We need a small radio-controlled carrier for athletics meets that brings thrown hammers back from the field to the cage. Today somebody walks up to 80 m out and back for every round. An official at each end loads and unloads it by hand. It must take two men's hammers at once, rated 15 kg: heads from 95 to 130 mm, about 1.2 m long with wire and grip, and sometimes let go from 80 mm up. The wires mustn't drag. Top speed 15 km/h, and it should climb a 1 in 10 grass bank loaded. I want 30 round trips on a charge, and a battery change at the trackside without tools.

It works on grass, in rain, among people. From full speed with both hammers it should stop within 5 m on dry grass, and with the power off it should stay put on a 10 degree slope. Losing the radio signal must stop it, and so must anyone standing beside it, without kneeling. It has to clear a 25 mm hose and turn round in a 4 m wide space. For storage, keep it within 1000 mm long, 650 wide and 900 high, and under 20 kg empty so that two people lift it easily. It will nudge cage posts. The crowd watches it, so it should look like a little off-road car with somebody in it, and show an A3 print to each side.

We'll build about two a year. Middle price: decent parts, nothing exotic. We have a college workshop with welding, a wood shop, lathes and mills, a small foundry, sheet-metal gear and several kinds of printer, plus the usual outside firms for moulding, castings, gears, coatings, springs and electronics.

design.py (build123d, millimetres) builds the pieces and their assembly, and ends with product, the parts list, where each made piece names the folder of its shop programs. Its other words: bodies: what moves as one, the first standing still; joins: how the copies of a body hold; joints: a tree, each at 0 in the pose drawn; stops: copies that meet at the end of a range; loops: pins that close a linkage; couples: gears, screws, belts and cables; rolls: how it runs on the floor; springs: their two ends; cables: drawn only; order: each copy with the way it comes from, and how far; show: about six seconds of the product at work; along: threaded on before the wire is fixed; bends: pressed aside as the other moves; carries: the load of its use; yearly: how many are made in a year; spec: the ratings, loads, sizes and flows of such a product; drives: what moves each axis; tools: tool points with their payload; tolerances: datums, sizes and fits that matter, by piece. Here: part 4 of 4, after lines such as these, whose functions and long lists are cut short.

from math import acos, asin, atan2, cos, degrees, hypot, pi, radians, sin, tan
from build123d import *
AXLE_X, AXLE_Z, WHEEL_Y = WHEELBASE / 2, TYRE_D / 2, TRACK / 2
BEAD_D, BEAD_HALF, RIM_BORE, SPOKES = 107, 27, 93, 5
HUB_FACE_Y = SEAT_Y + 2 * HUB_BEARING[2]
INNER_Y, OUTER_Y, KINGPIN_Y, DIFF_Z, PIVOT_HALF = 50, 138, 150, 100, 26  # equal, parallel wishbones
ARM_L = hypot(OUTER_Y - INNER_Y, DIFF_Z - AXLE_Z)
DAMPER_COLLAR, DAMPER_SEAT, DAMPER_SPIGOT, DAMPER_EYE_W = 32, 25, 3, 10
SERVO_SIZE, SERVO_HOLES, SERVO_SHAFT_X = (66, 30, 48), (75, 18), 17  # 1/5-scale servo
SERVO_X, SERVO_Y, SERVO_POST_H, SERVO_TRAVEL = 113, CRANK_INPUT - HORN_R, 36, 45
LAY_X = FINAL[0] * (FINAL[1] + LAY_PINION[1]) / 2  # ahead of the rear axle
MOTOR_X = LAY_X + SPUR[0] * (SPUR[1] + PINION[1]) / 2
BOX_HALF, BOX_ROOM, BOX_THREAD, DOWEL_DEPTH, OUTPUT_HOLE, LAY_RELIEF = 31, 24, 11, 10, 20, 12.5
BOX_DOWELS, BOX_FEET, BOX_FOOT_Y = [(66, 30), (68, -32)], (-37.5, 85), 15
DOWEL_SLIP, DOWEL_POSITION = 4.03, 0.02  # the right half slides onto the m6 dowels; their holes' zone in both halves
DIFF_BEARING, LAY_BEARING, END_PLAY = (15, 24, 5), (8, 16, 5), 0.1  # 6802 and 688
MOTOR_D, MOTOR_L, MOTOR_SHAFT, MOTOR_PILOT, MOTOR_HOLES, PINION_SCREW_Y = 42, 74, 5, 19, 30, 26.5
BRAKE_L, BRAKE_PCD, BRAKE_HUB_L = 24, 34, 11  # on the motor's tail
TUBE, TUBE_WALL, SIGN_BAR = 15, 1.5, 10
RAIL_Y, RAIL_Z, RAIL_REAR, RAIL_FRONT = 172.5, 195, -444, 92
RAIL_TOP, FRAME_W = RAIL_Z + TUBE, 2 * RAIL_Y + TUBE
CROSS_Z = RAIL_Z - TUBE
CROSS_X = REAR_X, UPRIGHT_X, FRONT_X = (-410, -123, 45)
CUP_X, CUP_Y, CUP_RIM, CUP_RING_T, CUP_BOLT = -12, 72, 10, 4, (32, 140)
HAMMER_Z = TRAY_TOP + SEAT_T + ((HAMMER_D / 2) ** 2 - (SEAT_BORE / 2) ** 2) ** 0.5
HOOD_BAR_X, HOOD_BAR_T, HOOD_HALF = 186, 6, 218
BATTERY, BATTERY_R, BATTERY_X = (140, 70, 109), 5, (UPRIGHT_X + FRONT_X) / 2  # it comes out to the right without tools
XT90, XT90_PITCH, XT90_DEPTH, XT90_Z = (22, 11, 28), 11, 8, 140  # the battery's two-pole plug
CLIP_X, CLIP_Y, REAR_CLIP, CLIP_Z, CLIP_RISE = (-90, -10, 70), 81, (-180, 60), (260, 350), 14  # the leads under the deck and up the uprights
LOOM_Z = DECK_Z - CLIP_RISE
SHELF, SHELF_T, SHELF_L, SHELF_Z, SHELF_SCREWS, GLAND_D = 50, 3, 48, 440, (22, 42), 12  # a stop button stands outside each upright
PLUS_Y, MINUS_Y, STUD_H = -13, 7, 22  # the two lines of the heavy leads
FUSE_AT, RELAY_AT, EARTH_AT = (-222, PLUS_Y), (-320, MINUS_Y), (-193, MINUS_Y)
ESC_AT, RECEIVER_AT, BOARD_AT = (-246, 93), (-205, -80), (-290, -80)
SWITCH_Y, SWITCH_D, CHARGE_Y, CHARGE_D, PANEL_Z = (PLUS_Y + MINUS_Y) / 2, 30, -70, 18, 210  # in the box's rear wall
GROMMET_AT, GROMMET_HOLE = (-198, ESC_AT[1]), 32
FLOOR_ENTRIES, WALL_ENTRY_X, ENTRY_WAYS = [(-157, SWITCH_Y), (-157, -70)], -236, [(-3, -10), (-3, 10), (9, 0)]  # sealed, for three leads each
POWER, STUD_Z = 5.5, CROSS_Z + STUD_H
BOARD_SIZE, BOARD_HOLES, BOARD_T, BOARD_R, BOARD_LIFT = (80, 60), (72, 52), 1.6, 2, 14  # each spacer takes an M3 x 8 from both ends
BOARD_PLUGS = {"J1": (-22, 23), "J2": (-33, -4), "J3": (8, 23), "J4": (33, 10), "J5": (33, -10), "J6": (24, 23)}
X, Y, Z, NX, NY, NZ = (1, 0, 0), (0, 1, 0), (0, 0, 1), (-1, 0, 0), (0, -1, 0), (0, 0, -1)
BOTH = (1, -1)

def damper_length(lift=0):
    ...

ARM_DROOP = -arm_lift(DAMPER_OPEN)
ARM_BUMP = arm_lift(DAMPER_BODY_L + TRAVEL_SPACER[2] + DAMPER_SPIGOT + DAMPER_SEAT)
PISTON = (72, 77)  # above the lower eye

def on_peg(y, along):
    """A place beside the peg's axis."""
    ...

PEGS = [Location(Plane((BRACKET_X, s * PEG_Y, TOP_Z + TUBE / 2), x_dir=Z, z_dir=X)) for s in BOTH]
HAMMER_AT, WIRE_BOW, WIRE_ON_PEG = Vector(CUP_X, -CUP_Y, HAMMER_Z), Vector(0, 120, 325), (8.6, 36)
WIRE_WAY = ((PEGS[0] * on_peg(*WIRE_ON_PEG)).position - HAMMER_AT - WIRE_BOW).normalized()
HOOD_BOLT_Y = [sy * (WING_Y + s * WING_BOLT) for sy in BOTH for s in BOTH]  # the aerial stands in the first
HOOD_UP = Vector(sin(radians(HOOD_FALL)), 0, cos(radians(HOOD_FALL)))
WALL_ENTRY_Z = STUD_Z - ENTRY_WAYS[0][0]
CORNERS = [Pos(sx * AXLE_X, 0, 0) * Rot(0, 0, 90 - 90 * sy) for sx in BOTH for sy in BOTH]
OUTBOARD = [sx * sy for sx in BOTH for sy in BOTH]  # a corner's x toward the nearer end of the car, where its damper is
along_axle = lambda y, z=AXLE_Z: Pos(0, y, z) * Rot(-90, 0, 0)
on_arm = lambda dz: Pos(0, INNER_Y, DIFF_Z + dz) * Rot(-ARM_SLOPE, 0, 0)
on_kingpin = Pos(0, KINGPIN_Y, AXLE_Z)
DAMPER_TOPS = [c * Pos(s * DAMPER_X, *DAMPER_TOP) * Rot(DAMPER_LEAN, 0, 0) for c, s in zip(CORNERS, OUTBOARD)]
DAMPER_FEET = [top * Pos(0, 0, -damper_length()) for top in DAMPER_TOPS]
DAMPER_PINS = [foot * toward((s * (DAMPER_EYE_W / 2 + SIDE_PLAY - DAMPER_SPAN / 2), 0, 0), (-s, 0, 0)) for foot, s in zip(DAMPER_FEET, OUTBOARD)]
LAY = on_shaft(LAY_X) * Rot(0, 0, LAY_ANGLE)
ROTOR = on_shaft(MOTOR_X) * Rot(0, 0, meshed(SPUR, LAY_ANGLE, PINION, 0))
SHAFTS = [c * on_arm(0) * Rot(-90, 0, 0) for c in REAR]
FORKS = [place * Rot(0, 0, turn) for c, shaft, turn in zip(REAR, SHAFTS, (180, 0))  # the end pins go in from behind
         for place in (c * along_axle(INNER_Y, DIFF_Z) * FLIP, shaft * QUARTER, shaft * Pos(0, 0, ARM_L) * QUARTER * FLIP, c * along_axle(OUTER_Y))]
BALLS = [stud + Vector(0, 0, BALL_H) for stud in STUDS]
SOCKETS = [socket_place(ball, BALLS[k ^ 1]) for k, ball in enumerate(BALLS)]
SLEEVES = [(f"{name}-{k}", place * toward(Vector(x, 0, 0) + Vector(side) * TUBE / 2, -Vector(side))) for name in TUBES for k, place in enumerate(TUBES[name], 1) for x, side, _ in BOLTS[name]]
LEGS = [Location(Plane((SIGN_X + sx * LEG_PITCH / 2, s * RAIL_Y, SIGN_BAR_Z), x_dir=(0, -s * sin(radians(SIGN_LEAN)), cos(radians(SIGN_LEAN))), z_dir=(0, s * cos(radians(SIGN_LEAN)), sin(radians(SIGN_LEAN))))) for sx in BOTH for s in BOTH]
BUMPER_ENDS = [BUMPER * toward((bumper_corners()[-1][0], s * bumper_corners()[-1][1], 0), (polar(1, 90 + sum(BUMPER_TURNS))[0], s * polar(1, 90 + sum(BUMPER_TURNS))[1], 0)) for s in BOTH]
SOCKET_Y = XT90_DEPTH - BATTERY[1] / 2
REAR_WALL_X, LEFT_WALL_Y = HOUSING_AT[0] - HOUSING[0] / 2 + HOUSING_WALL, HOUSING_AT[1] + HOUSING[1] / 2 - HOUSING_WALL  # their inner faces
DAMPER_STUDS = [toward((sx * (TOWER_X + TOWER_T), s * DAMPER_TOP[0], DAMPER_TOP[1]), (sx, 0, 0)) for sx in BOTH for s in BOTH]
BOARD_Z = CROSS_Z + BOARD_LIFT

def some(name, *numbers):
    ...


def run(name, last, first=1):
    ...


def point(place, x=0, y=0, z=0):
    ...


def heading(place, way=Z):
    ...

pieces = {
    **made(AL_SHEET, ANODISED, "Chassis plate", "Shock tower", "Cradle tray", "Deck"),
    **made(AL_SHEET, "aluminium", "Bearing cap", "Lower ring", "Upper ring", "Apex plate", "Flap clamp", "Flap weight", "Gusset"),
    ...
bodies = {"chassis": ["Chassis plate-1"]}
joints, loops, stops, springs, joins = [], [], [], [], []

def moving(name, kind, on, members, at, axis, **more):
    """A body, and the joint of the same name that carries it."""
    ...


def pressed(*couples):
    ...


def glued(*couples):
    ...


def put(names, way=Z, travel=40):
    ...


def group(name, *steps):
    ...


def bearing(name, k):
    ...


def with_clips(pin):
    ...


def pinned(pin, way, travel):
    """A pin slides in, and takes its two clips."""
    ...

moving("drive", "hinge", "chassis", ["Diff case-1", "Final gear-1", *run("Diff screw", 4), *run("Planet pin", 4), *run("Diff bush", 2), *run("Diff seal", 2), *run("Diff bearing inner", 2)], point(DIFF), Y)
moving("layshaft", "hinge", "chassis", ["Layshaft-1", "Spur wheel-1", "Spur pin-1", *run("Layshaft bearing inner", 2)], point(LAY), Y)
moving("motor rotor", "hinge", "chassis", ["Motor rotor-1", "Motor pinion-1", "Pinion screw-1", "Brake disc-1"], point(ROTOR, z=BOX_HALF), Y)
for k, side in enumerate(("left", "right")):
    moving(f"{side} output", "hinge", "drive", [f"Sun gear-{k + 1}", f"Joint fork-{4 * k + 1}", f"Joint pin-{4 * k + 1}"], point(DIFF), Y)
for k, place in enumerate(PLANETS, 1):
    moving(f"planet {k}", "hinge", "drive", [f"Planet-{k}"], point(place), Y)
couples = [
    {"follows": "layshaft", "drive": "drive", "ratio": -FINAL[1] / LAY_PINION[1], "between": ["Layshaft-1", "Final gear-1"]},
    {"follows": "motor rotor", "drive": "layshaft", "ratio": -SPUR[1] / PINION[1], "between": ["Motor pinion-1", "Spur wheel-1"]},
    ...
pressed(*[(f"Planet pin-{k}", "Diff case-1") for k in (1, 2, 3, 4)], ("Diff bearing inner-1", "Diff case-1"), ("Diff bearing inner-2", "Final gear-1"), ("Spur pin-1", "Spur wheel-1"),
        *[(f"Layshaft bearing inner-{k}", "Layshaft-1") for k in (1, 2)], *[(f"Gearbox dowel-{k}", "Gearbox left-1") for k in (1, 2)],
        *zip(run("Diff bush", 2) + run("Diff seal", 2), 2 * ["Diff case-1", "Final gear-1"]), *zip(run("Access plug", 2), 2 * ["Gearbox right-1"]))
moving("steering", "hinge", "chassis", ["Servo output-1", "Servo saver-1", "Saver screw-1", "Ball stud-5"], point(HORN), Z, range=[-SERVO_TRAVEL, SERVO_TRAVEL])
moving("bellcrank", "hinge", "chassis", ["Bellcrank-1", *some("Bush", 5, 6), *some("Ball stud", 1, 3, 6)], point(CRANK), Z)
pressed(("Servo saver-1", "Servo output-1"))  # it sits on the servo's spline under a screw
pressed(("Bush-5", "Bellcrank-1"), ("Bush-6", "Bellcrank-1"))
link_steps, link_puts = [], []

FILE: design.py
def link(name, rod, k, on, to):
    """A rod between the balls k and k + 1."""
    moving(name, "ball", on, [rod, *some("Ball socket", k, k + 1), *some("Link nut", k, k + 1)], BALLS[k - 1], Z)
    loops.append({"type": "ball", "between": [name, to], "at": list(BALLS[k]), "axis": list(Z)})
    ways = [heading(SOCKETS[j], NX) for j in (k - 1, k)]
    link_steps.append(group(name, put(rod), *[put(f"Link nut-{j}", way, 20) for j, way in zip((k, k + 1), ways)],
                            *[put([f"Ball socket-{j}", f"Ball stud-{j}"], way, 20) for j, way in zip((k, k + 1), ways)]))
    link_puts.append(put(f"@{name}", Z, 15))


link("drag link", "Drag link-1", 5, "steering", "bellcrank")

# The four corners: double wishbones on a coil-over damper with a bump rubber.
corner_steps, wheel_steps = [], []
for k, (name, c, s) in enumerate(zip(("front left", "front right", "rear left", "rear right"), CORNERS, OUTBOARD), 1):
    front, j = k < 3, (k - 1) % 2 + 1
    pivot, out, end = heading(c, X), heading(c, Y), heading(c, (s, 0, 0))
    inward, lower, upper = heading(c, (-s, 0, 0)), c * on_arm(-PIVOT_HALF), c * on_arm(PIVOT_HALF)
    top, foot, spring = DAMPER_TOPS[k - 1], DAMPER_FEET[k - 1], f"{'Front' if front else 'Rear'} spring-{j}"
    upright, housing, axle = (f"Kingpin yoke-{j}", f"Knuckle-{j}", f"Front axle-{j}") if front else (f"Hub carrier-{j}", f"Hub carrier-{j}", f"Rear axle-{j}")
    seats = [*some("Wheel bearing outer", 2 * k - 1, 2 * k), f"Bearing cap-{k}", *run("Cap screw", 4 * k, 4 * k - 3)]
    wheel = [axle, *some("Wheel bearing inner", 2 * k - 1, 2 * k), *[f"{n}-{k}" for n in ("Hex hub", "Drive pin", "Rim", "Tyre", "Bead ring", "Wheel nut")], *run("Ring screw", SPOKES * k, SPOKES * (k - 1) + 1)]
    inner_pins, outer_pins = (f"Lower inner pin-{k}", f"Upper pin-{k}"), (f"Lower outer pin-{k}", f"Upper pin-{k + 4}")
    moving(f"{name} suspension", "hinge", "chassis", [f"Lower wishbone-{k}", f"Damper pin-{k}", *some("Damper clip", k, k + 4), *with_clips(inner_pins[0]), *with_clips(outer_pins[0])],
           point(lower), pivot, range=[-ARM_DROOP, ARM_BUMP], holds_by="load")
    moving(f"{name} upper arm", "hinge", "chassis", [f"Upper wishbone-{k}", *with_clips(inner_pins[1]), *with_clips(outer_pins[1])], point(upper), pivot, range=[-ARM_DROOP, ARM_BUMP], holds_by="load")
    moving(f"{name} upright", "hinge", f"{name} suspension", [upright, *(some("Bush", 2 * j - 1, 2 * j) + with_clips(f"Kingpin-{j}") if front else seats)], point(lower, y=ARM_L), pivot)
    moving(f"{name} damper", "hinge", "chassis", [f"Damper body-{k}", spring], point(top), pivot)
    moving(f"{name} damper rod", "slide", f"{name} damper", [f"Damper rod-{k}", f"Damper foot-{k}", f"Travel spacer-{k}", f"Bump rubber-{k}"], point(foot, z=PISTON[0]), heading(top),
           range=[damper_length() - damper_length(lift) for lift in (-ARM_DROOP, ARM_BUMP)], holds_by="load")
    loops += [{"between": [f"{name} upper arm", f"{name} upright"], "at": point(upper, y=ARM_L), "axis": pivot},
              {"between": [f"{name} damper rod", f"{name} suspension"], "at": point(foot), "axis": pivot}]
    stops += [{"joint": f"{name} suspension", "at": a, "between": [f"{piece}-{k}", f"Damper body-{k}"]} for a, piece in ((-ARM_DROOP, "Damper rod"), (ARM_BUMP, "Travel spacer"))]
    springs.append({"copy": spring, "from": [f"{name} damper rod", point(foot, z=DAMPER_SEAT)], "to": [f"{name} damper", point(top, z=-DAMPER_COLLAR)]})
    pressed((f"Drive pin-{k}", axle), (f"Bump rubber-{k}", f"Travel spacer-{k}"))
    glued((f"Tyre-{k}", f"Rim-{k}"), (f"Travel spacer-{k}", f"Damper rod-{k}"))
    hub = [put(housing), put(f"@{name} axle", out, 30), put(f"Bearing cap-{k}", out, 40), put(run("Cap screw", 4 * k, 4 * k - 3), out, 15), put(f"Hex hub-{k}", out, 40), put(f"Drive pin-{k}", end, 30)]
    corner_steps += [group(f"{name} axle", put(axle), *[put(bearing("Wheel bearing", n), out, 55) for n in (2 * k - 1, 2 * k)]), group(f"{name} hub", *hub)]
    if front:
        moving(f"{name} kingpin", "hinge", f"{name} upright", [housing, f"Ball stud-{2 * j}", *seats], point(c * on_kingpin), Z)
        moving(f"{name} wheel", "hinge", f"{name} kingpin", wheel, point(c * along_axle(HUB_FACE_Y)), Y)
        link(f"{name} tie rod", f"Tie rod-{j}", 2 * j - 1, "bellcrank", f"{name} kingpin")
        pressed(*[(f"Bush-{n}", upright) for n in (2 * j - 1, 2 * j)])
        corner_steps.append(group(f"{name} yoke", put(upright), *[{"put": [f"Bush-{2 * j - n}"], "path": [[0, 0, dz], [25 * v for v in out]]} for n, dz in ((1, -10), (0, 10))],
                                  put(f"@{name} hub", out, 25), *pinned(f"Kingpin-{j}", Z, 75)))
    else:
        f, shaft = 4 * j - 3, SHAFTS[j - 1]
        moving(f"{name} wheel", "hinge", f"{name} upright", [*wheel, f"Joint fork-{f + 3}", f"Joint pin-{f + 3}"], point(c * along_axle(HUB_FACE_Y)), Y)
        moving(f"{name} inner cross", "hinge", f"{name.split()[1]} output", [f"Joint cross-{2 * j - 1}"], point(shaft), pivot)
        moving(f"{name} half shaft", "hinge", f"{name} inner cross", [f"Half shaft-{j}", *some("Joint fork", f + 1, f + 2), *some("Joint pin", f + 1, f + 2)], point(shaft), heading(shaft, Y))
        moving(f"{name} outer cross", "hinge", f"{name} half shaft", [f"Joint cross-{2 * j}"], point(shaft, z=ARM_L), heading(shaft, Y))
        loops += [{"between": [f"{name} outer cross", f"{name} wheel"], "at": point(shaft, x=x, z=ARM_L), "axis": pivot} for x in (-6, 6)]  # both trunnions
        corner_steps += [group(f"{name} shaft", put(f"Half shaft-{j}"), put([*some("Joint fork", f, f + 1), f"Joint cross-{2 * j - 1}"], heading(shaft, NZ), 15),
                               put([*some("Joint fork", f + 2, f + 3), f"Joint cross-{2 * j}"], heading(shaft), 15), *[put(f"Joint pin-{n}", heading(FORKS[n - 1], X), 20) for n in (f + 1, f + 2)]),
                         put(f"@{name} shaft", out, 30), put(f"Joint pin-{f}", end, 30)]
    corner_steps += [put(f"Lower wishbone-{k}", heading(lower, Y), 25), *pinned(inner_pins[0], end, 65), put(f"Upper wishbone-{k}", heading(upper, Y), 25), *pinned(inner_pins[1], inward, 45),
                     put(f"@{name} yoke" if front else f"@{name} hub", out, 30), *pinned(outer_pins[0], end, 50), *pinned(outer_pins[1], end, 45), *([] if front else [put(f"Joint pin-{f + 3}", end, 30)]),
                     group(f"{name} strut", put([f"Damper body-{k}", f"Damper rod-{k}"]), *[put(f"{n}-{k}", heading(top, NZ)) for n in ("Travel spacer", "Bump rubber")],
                           put(spring, heading(top, NZ), 80), put(f"Damper foot-{k}", heading(top, NZ), 20)),
                     put(f"Damper stud-{k}", end, 20), put(f"Damper nut-{k}", inward, 12), put(f"@{name} strut", end, 30), put(f"Stud clip-{k}", heading(DAMPER_STUDS[k - 1], NX), 10), put(f"Damper pin-{k}", end, 70),
                     put(some("Damper clip", k, k + 4), heading(DAMPER_PINS[k - 1], NX), 10)]
    wheel_steps += [group(f"{name} wheel", put(f"Rim-{k}"), put(f"Tyre-{k}", out, 65), put(f"Bead ring-{k}", out, 15), put(run("Ring screw", SPOKES * k, SPOKES * (k - 1) + 1), out, 15)),
                    put(f"@{name} wheel", out, 70), put(f"Wheel nut-{k}", out, 25)]

PLUGGED = ["Upright-1", "Upright-2", "Cradle post-1", "Cradle post-2", "Upright-1", "Upright-2", "Cradle post-1", "Cradle post-2",
           "Cradle side-1", "Cradle side-2", "Cradle cross-1", "Cradle cross-1", "Cradle cross-2", "Cradle cross-2"]
pressed(*zip(run("Cradle cap", 2), run("Cradle side", 2)), *zip(run("Bumper cap", 2), 2 * ["Bumper-1"]))
pressed(("Battery plug-1", "Battery-1"))  # its sprung contacts hold it, and a hand pulls it out
pressed(*zip(run("Peg insert", 2), run("Peg", 2)), *zip(run("Lid insert", 6), 6 * ["Electrics box-1"]))  # knurled, and melted in with a hot tip
glued(*zip(run("Tube plug", 14), PLUGGED), *[(f"Crush sleeve-{k}", holder) for k, (holder, _) in enumerate(SLEEVES, 1)], *zip(run("Gusset", 2), run("Cradle side", 2)), *zip(run("Gusset", 2), 2 * ["Cradle cross-2"]),
      *zip(run("Hammer seat", 2), 2 * ["Cradle tray-1"]), ("Battery pad-1", "Chassis plate-1"), ("Lid gasket-1", "Box lid-1"),
      ("White helmet-1", "Driver-1"), ("Cream helmet-1", "Driver-2"), *zip(run("Driver arm", 4), some("Driver", 1, 1, 2, 2)))
glued(("Electrics box-1", "Deck-1"), ("Light pipe-1", "Box lid-1"))  # by a bead of polyurethane sealant
glued(("Receiver-1", "Deck-1"), *zip(run("Cable clip", 10), 4 * ["Deck-1"] + 2 * ["Upright-1"] + 2 * ["Upright-2"] + ["Rail-2", "Deck-1"]), *zip(run("Reflector", 2), run("Rail", 2)))  # by double-sided foam tape
joins += [[strap, held, "tie"] for strap in run("Battery strap", 2) for held in ("Battery-1", "Chassis plate-1")]
joins += [["Hammer-1", "Hammer seat-2", "rests"], ["Hammer-1", "Peg-1", "snap"]]


def by_side(name, left, right, travel=30):
    return [put(some(name, *left), Y, travel), put(some(name, *right), NY, travel)]


def by_end(name, front, rear, travel=30):
    return [put(some(name, *front), X, travel), put(some(name, *rear), NX, travel)]


def sleeves(copy):
    return [put(f"Crush sleeve-{k}", heading(place, NZ), 20) for k, (holder, place) in enumerate(SLEEVES, 1) if holder == copy]


def plugged(copy, *ends, way=Z):
    """A tube takes its sleeves and what goes into its ends on the bench, and is then put on."""
    return [group(copy.lower(), put(copy), *sleeves(copy), *[put(piece, out, 20) for piece, out in ends]), put(f"@{copy.lower()}", way)]


order = [
    group("gear plate", put("Final gear-1"), put("Diff bush-2", NY, 20), put("Diff seal-2", NY, 10), put(bearing("Diff bearing", 2), NY, 10)),
    group("differential", put("Diff case-1"), put(run("Planet pin", 4), NY, 35), put("Diff bush-1", Y, 20), put("Diff seal-1", Y, 10), put(bearing("Diff bearing", 1), Y, 10), put("Sun gear-1", NY, 60),
          put(some("Planet", 1, 3), NY, 30), put(some("Planet", 2, 4), NY, 30), put("Sun gear-2", NY, 20), put("@gear plate", NY, 35), put(run("Diff screw", 4), NY, 25)),
    group("layshaft", put("Layshaft-1"), put("Spur wheel-1", Y, 25), put("Spur pin-1", heading(LAY, X), 25), put(bearing("Layshaft bearing", 1), Y, 10), put(bearing("Layshaft bearing", 2), NY, 10)),
    group("motor", put(["Motor stator-1", "Motor rotor-1"]), put("Motor pinion-1", NY, 20), put("Pinion screw-1", heading(ROTOR, X), 10),
          put(["Brake body-1", "Brake disc-1"], Y, 15), put(run("Brake screw", 3), Y, 35)),
    group("gearbox", put("Gearbox left-1"), put(run("Gearbox dowel", 2), NY, 15), put("@layshaft", NY, 40),
          put("@differential", NY, 50), put("Gearbox right-1", NY, 50), put(run("Gearbox screw", 6), NY, 45)),
    put("Chassis plate-1"), put("@gearbox"), put(run("Gearbox foot screw", 4), NZ, 20), put("@motor", Y, 25), put(run("Motor screw", 2), NY, 70), put(run("Access plug", 2), NY, 10),
    *by_side("Pivot mount", (1, 3), (2, 4)), put(run("Mount screw", 8), NZ, 20), *by_end("Shock tower", [1], [2]), *by_end("Tower screw", (1, 2, 3, 4), (5, 6, 7, 8), 15),
    *corner_steps,
    put([*run("Servo post", 4), "Crank post-1"]), put([*run("Servo foot screw", 4), "Post foot screw-9"], NZ, 20), put(["Servo case-1", "Servo output-1"], Z, 50), put(run("Servo screw", 4), Z, 15),
    put("Servo saver-1", Z, 10), put("Saver screw-1", Z, 15), group("bellcrank", put("Bellcrank-1"), put("Bush-5", NZ, 10), put("Bush-6", Z, 10)), put("@bellcrank"), put("Crank clip-1", NX, 10),
    *link_steps, *link_puts,
    put(run("Bumper stay", 2), X), put(run("Stay screw", 2), NX, 20),
    group("bumper", put("Bumper-1"), *[put(f"Bumper cap-{k}", heading(place), 15) for k, place in enumerate(BUMPER_ENDS, 1)]), put("@bumper", X), put(run("Bumper screw", 2), X, 35),
    put([*run("Frame post", 8), *run("Deck spacer", 4), "Battery pad-1"]), put(run("Post foot screw", 8), NZ, 20),
    group("electrics box", put("Electrics box-1"), put(run("Lid insert", 6), Z, 10), put(["Master switch-1", "Charge socket-1"], X, 25), put(run("Unit screw", 12, 9), NX, 15), put("Cable entry-3", Y, 10)),
    group("deck", put("Deck-1"), put(["Grommet-1", *run("Cable entry", 2)], Z, 10), put([*run("Cable clip", 4), "Cable clip-10", *some("Guard lug", 3, 4)], NZ, 10), put(run("Lug screw", 2), Z, 15), put("@electrics box"),
          put(["Speed controller-1", "Stop relay-1", "Fuse holder-1", "Negative block-1", "Receiver-1", *run("Board spacer", 4), *run("Driver", 2)], Z, 60),
          put([*run("Box screw", 6), *run("Unit screw", 8), *run("Board screw", 4), *run("Driver screw", 4)], NZ, 15), put("Power board-1", Z, 60), put(run("Board screw", 8, 5), Z, 10),
          put(run("Driver arm", 4), X, 50), put(["White helmet-1", "Cream helmet-1"], Z, 20)),
    put("@deck"), put(run("Deck screw", 4), Z, 30), group("lid", put("Box lid-1"), put("Lid gasket-1", NZ, 15), put("Light pipe-1", Z, 45)), put("@lid", Z, 45), put(run("Lid screw", 6), Z, 15),
    group("rear flap", put("Rear flap-1"), put("Flap weight-1", NX), put(run("Flap rivet", 4), NX, 10)),
    group("tail", put("Tail member-1"), *sleeves("Tail member-1"), put("@rear flap", NX), put("Flap clamp-1", NX), put(run("Flap screw", 4), NX, 30), put(run("Flap nut", 4), X, 10)),
    put("@tail", NX), put(run("Cross member", 2)), put("Hood bar-1", X, 30), put([*run("Post screw", 6), *run("Hood bar screw", 2)], Z, 70),
    put(some("Guard lug", 1, 2), NZ, 10), put(run("Deck bolt", 4), Z, 30), put(run("Deck nut", 2), NZ, 10),
    *plugged("Rail-1"), *plugged("Rail-2"), *by_side("Reflector", [1], [2], 10),
    group("nests", put("Cradle tray-1"), put([*run("Hammer seat", 2), *run("Long spacer", 4)]), put("Lower ring-1"), put(run("Short spacer", 4)), put("Upper ring-1"), put(run("Short spacer", 8, 5)),
          put("Upper ring-2"), put(run("Ring bolt", 4), Z, 85), put(run("Ring nut", 4), NZ, 10)),
    put("@nests", Z, 100), put(run("Tray screw", 4), Z, 30), put(run("Tray nut", 4), NZ, 10),
    *[step for k in (1, 2) for step in plugged(f"Upright-{k}", (f"Tube plug-{k}", NZ), (f"Tube plug-{k + 4}", Z))],
    *[step for k in (1, 2) for step in plugged(f"Cradle post-{k}", (f"Tube plug-{k + 2}", NZ), (f"Tube plug-{k + 6}", Z), (f"Corner block-{k}", Z))],
    put(run("Rail bolt", 4), NZ, 45), put(run("Foot bracket", 2)), put(some("Bracket screw", 1, 2), Z, 30), put(some("Bracket screw", 3, 4), X, 30), put(some("Bracket nut", 1, 2), NZ, 10), put(some("Bracket nut", 3, 4), NX, 10),
    *[step for k in (1, 2) for step in plugged(f"Cradle side-{k}", (f"Tube plug-{k + 8}", NX), (f"Cradle cap-{k}", X))],
    *[step for k in (1, 2) for step in plugged(f"Cradle cross-{k}", (f"Tube plug-{2 * k + 9}", Y), (f"Tube plug-{2 * k + 10}", NY))],
    put(some("Frame screw", 3, 4), NX, 30), *by_side("Frame screw", (5, 7), (6, 8)), put(run("Gusset", 2), Z, 10), put(run("Block screw", 2), Z, 35),
    *plugged("Top bar-1"), put(some("Frame screw", 1, 2), Z, 30),
    *[step for k in (1, 2) for step in plugged(f"Peg-{k}", (f"Peg insert-{k}", NX), way=X)], put(run("Peg screw", 2), NX, 30),
    put(["Stop shelf-1", *some("Cable clip", 5, 6)], Y, 10), put(["Stop shelf-2", *some("Cable clip", 7, 8, 9)], NY, 10), *by_side("Shelf screw", (1, 2), (3, 4), 15),
    put(run("Stop button", 2), Z, 20), put(run("Unit screw", 16, 13), NZ, 15),
    put("Left fender-1", Y, 110), put("Right fender-1", NY, 110), put(run("Sign spacer", 6)),
    *[group(f"trestle {k}", put(f"Sign tie-{k}"), put(some("Sign leg", 2 * k - 1, 2 * k), back), put(f"Apex plate-{k}", way),
            put([*some("Tie screw", 2 * k - 1, 2 * k), *some("Apex screw", 2 * k - 1, 2 * k)], way), put(some("Leg nut", 2 * k - 1, 2 * k, 2 * k + 3, 2 * k + 4), back, 10))
      for k, way, back in ((1, X, NX), (2, NX, X))],
    group("sign frame", put("@trestle 1"), put(run("Sign bar", 2), NX), put("@trestle 2", NX), *by_end("Leg screw", (1, 2), (3, 4))),
    put("@sign frame", Z, 100), put([*run("Fender bolt", 4), *run("Sign bolt", 2)], Z, 70), put(run("Sign nut", 6), NZ, 10),
    *[step for k, leg in enumerate(LEGS[:2], 1) for numbers in [[n + 3 * (k - 1) for n in (1, 2, 3, 7, 8, 9)]] for step in (
        put(f"Sign panel-{k}", heading(leg)), put(some("Panel screw", *numbers), heading(leg), 25), put(some("Panel nut", *numbers), heading(leg, NZ), 8))],
    *[step for k, way in ((1, Y), (2, NY)) for step in (
        group(f"front fender {k}", put(f"Front fender-{k}"), put(f"Front flap-{k}", NX), put(some("Front flap screw", 2 * k - 1, 2 * k), NX, 15), put(some("Front flap nut", 2 * k - 1, 2 * k), X, 10)),
        put(f"@front fender {k}", way, 130))],
    put("Hood-1"), put([*run("Hood screw", 3), "Aerial-1"], Z, 20), put(run("Hood nut", 4), NZ, 10), put(run("Nose screw", 2), HOOD_UP, 35), put(run("Nose nut", 2), -HOOD_UP, 10),
    *wheel_steps,
    put("Battery-1", NY, 180), {"put": run("Battery strap", 2), "in_place": "threaded"}, put("Battery plug-1", NY, 15),
    *by_side("Side guard", [1], [2], 80), *by_side("Guard screw", (1, 3), (2, 4), 15),
    {**put("Hammer-1", Z, 130), "turn": {"at": list(HAMMER_AT), "axis": list(WIRE_WAY.cross(Vector(heading(PEGS[0] * on_peg(0, 0)))).normalized()), "angle": 4}},
]


def lead(d, colour, *corners):
    """A cable along straight runs, with bends of a little over three diameters."""
    points = [Vector(corner) for corner in corners]
    ways = [(b - a).normalized() for a, b in zip(points, points[1:])]
    through = [(points[0], ways[0])]
    for here, a, b in zip(points[1:], ways, ways[1:]):
        reach = 3.2 * d * tan(radians(a.get_angle(b)) / 2)
        through += [(here - a * reach, a), (here + b * reach, b)]
    return {"d": d, "finish": f"{colour} rubber", "through": [["chassis", list(p), list(way)] for p, way in [*through, (points[-1], ways[-1])]]}


def from_plug(name, high, dx=0):
    """Up from a plug on the power board."""
    x, y = BOARD_AT[0] + BOARD_PLUGS[name][0] + dx, BOARD_AT[1] + BOARD_PLUGS[name][1]
    return (x, y, BOARD_Z + BOARD_T), (x, y, high)


def via(entry, way, *heights):
    """Plumb through one way of an entry in the deck."""
    (x, y), (dx, dy) = FLOOR_ENTRIES[entry], ENTRY_WAYS[way]
    return [(x + dx, y + dy, z) for z in heights]


def from_battery(way, z):
    """A slack loop from the plug, which lets it be drawn and laid aside."""
    (x, y, _), loop = via(0, way, z)[0], -80
    return (BATTERY_X, SOCKET_Y, z), (BATTERY_X, loop, z), (x, loop, z), (x, y, z), (x, y, STUD_Z)


def onto(x, y, high, top):
    return (x, y, high), (x, y, top)


LOW_Z, MID_Z, HIGH_Z = 220, 225, 230  # the thin leads cross the box on three levels
TERMINAL_Z, BRAKE_Y = DIFF_Z + MOTOR_D / 2 + 5, BOX_HALF + MOTOR_L + BRAKE_L / 2
SWITCH_STUD_X, CHARGE_X, ESC_SIDE, ESC_FRONT, THROTTLE_Z = REAR_WALL_X + 32, REAR_WALL_X + 22, ESC_AT[1] - 23, ESC_AT[0] + 28, WALL_ENTRY_Z + ENTRY_WAYS[2][0]
ESC_PLUS_X, ESC_MINUS_X = [WALL_ENTRY_X + dx for _, dx in ENTRY_WAYS[:2]]

# Rails
#   12.8 V, 70 A peak: battery, 60 A fuse, master switch, stop relay, speed controller, negative block; leads of 6 mm2.
#   12.8 V, 15 A: from the charge socket, through its own fuse, to the battery's side of the master switch.
#   12.8 V, 3.5 A: from behind the master switch to J1 of the power board, through its 5 A fuse and the two stop buttons on J2.
#   7.4 V, 5 A: the board's step-down converter, to the receiver on J4 and the servo on J5.
# Loads and inputs
#   Drive motor, 70 A peak: speed controller, three phase leads of 6 mm2. In running it brakes electrically. The governor is set to 8,000 rpm, the limit of the brake on the motor's tail.
#   Hall sensors and thermistor of the motor: speed controller, six-core sensor lead.
#   Steering servo with its potentiometer, 4 A peak: its own driver; supply and pulses from J5, three cores.
#   Relay coil, 0.3 A: J3. Brake coil, 0.5 A: J6. A transistor on the board feeds both only while the receiver holds its failsafe output high.
#   Receiver: J4, four cores for supply, servo pulses and failsafe output. A lost signal or a broken core lets that output fall; the 7.4 V rail stays on.
#   Stop buttons, in series: J2, a Micro-Fit plug that fits no other socket; either button drops the relay, the brake's coil and the 7.4 V rail, and so cuts both drives and brakes the car. So does any loss of supply.
#   Fan: on the speed controller, which feeds it. Throttle and motor speed: between receiver and speed controller. Aerial: coax to the receiver.
cables = [
    lead(POWER, "red", *from_battery(0, XT90_Z + XT90_PITCH / 2), (FUSE_AT[0] + 32, PLUS_Y, STUD_Z)),
    lead(POWER, "red", (FUSE_AT[0] - 32, PLUS_Y, STUD_Z), (SWITCH_STUD_X + 4, PLUS_Y, STUD_Z)),
    lead(POWER, "red", (SWITCH_STUD_X + 4, MINUS_Y, STUD_Z), (RELAY_AT[0] - 22, MINUS_Y, STUD_Z)),
    lead(POWER, "red", (RELAY_AT[0] + 22, MINUS_Y, STUD_Z), (ESC_PLUS_X, MINUS_Y, STUD_Z), (ESC_PLUS_X, ESC_SIDE, STUD_Z)),
    lead(POWER, "black", *from_battery(1, XT90_Z - XT90_PITCH / 2), (EARTH_AT[0] + 14, MINUS_Y, STUD_Z)),
    lead(POWER, "black", (EARTH_AT[0] - 14, MINUS_Y, STUD_Z), (ESC_MINUS_X, MINUS_Y, STUD_Z), (ESC_MINUS_X, ESC_SIDE, STUD_Z)),
    *[lead(POWER, colour, (ESC_FRONT, y, STUD_Z), *onto(GROMMET_AT[0], y, STUD_Z, TERMINAL_Z)) for k, colour in enumerate(("blue", "yellow", "orange"), -1) for y in [ESC_AT[1] + 8 * k]],
    lead(3, "black", (ESC_FRONT, ESC_AT[1], 190), *onto(GROMMET_AT[0] - 8, ESC_AT[1], 190, TERMINAL_Z)),
    lead(3, "red", (CHARGE_X, CHARGE_Y + 4, 216), (SWITCH_STUD_X, CHARGE_Y + 4, 216), *onto(SWITCH_STUD_X, PLUS_Y, 216, STUD_Z + 3)),
    lead(3, "black", (CHARGE_X, CHARGE_Y - 4, 216), (-345, CHARGE_Y - 4, 216), (-345, -40, MID_Z), *onto(EARTH_AT[0] - 6, MINUS_Y, MID_Z, CROSS_Z + 26)),
    lead(2.5, "red", *from_plug("J1", LOW_Z, -2), *onto(SWITCH_STUD_X, MINUS_Y, LOW_Z, STUD_Z + 3)),
    lead(2.5, "black", *from_plug("J1", MID_Z, 2), *onto(EARTH_AT[0] + 6, MINUS_Y, MID_Z, CROSS_Z + 26)),
    lead(3.5, "grey", *from_plug("J2", HIGH_Z), *via(0, 2, HIGH_Z, LOOM_Z), (-148, 22, LOOM_Z), (REAR_CLIP[0] + 3, 42, LOOM_Z), (REAR_CLIP[0] + 3, 150, LOOM_Z),
         *onto(UPRIGHT_X, FRAME_W / 2 + CLIP_RISE, LOOM_Z, SHELF_Z - 14)),
    lead(3.5, "grey", *onto(UPRIGHT_X, FRAME_W / 2 + CLIP_RISE - 4, SHELF_Z - 14, LOOM_Z + 4), (REAR_CLIP[0] + 3, 146, LOOM_Z + 4), *onto(REAR_CLIP[0] + 3, -FRAME_W / 2 - CLIP_RISE, LOOM_Z + 4, RAIL_Z + TUBE / 2),
         *onto(UPRIGHT_X, -FRAME_W / 2 - CLIP_RISE, RAIL_Z + TUBE / 2, SHELF_Z - 14)),  # from the left stop button to the right one
    lead(3, "grey", *from_plug("J3", LOW_Z), *onto(*RELAY_AT, LOW_Z, CROSS_Z + 30)),
    lead(3.5, "grey", *from_plug("J4", 214), *onto(RECEIVER_AT[0] - 15, RECEIVER_AT[1] + 5, 214, CROSS_Z + 15)),
    lead(3.5, "black", *from_plug("J5", LOW_Z), *via(1, 2, LOW_Z, LOOM_Z), (-140, -40, LOOM_Z), (-140, CLIP_Y + 3, LOOM_Z), *onto(100, CLIP_Y + 3, LOOM_Z, 85), (100, SERVO_Y + SERVO_SIZE[1] / 2, 85)),
    lead(3, "grey", *from_plug("J6", LOW_Z), *via(1, 1, LOW_Z, LOOM_Z), (REAR_CLIP[0] - 3, -40, LOOM_Z), (REAR_CLIP[0] - 3, BRAKE_Y, LOOM_Z), *onto(MOTOR_X - AXLE_X, BRAKE_Y, LOOM_Z, DIFF_Z + MOTOR_D / 2)),
    lead(2, "white", *onto(RECEIVER_AT[0] + 5, RECEIVER_AT[1] + 10, CROSS_Z + 15, THROTTLE_Z), (WALL_ENTRY_X, -30, THROTTLE_Z), *onto(WALL_ENTRY_X, ESC_SIDE + 2.5, THROTTLE_Z, CROSS_Z + 26)),
    lead(2, "black", (RECEIVER_AT[0] + 22, RECEIVER_AT[1], 190), *via(1, 0, 190, LOOM_Z), (-134, RECEIVER_AT[1], LOOM_Z), (-134, CLIP_Y - 3, LOOM_Z), (165, CLIP_Y - 3, LOOM_Z),
         (165, HOOD_BOLT_Y[0], 170), (HOOD_BAR_X - 2, HOOD_BOLT_Y[0], 170)),
]


def scene(seconds, turns=1.5, steer=0, left=0, right=0):
    bumps = {f"{end} {side} suspension": lift for end in ("front", "rear") for side, lift in (("left", left), ("right", right))}
    return {"move": {"drive": 360 * turns, "steering": steer, **bumps}, "seconds": seconds}


product = {
    "name": "Hammer carrier robot",
    "yearly": 2,
    "pieces": pieces,
    "bodies": bodies,
    "joins": joins,
    "joints": joints,
    "loops": loops,
    "stops": stops,
    "couples": couples,
    "springs": springs,
    "bends": list(map(list, zip(run("Bump rubber", 4), run("Damper body", 4)))),
    "cables": cables,
    # The motor gives 0.0136 N m per ampere; times 16 and 90%, that is 6 N m at 30 A and 13.5 N m at 70 A. 8,000 rpm is 500 rpm at the wheels, 15 km/h.
    # The brake gives 6.4 N m at the wheels: with two hammers it stops the car from 15 km/h in 3.6 m, and holds it on 14 degrees.
    "drives": [{"joint": "drive", "by": ["Motor stator-1", "Motor rotor-1"], "rated": 5.9, "peak": 13.5, "speed": 3000, "brake": True},
               {"joint": "steering", "by": ["Servo case-1", "Servo output-1"], "rated": 1.5, "peak": 4, "speed": 300}],
    "rolls": {"along": list(X), "wheels": [[f"{end} {side} wheel", f"Tyre-{2 * a + b + 1}"] for a, end in enumerate(("front", "rear")) for b, side in enumerate(("left", "right"))], "driven_by": "rear left wheel"},
    "tools": [{"on": "Cradle tray-1", "at": [CUP_X, 0, HAMMER_Z], "payload_kg": 15}],  # a men's hammer in each nest
    "carries": [{"on": run("Hammer seat", 2), "newtons": 150}],
    # Each gearbox half has its dowel holes reamed in the set-up that bores its bearing seats. Datums: the split face, then the two seats.
    "tolerances": {f"Gearbox {side}": {"general": "ISO 2768-mK",
                                       "datums": [[MOTOR_X, 0, -30], *[[x, s * (BOX_ROOM + size[2] / 2), size[1] / 2] for x, size in ((0, DIFF_BEARING), (LAY_X, LAY_BEARING))]],
                                       "features": [{"at": [x, s * DOWEL_DEPTH / 2, z], "size": "H7", "position": DOWEL_POSITION} for x, z in BOX_DOWELS]}
                   for side, s in zip(("left", "right"), BOTH)},
    "order": order,
    "show": [scene(1.5), scene(0.6, steer=SERVO_TRAVEL), scene(0.9, steer=-SERVO_TRAVEL), scene(0.5), scene(0.4, left=ARM_BUMP), scene(0.5, right=ARM_BUMP), scene(0.4), scene(1.5, turns=0)],
    "spec": {"grams": 18000, "volts": 12.8, "watts": 900},
}
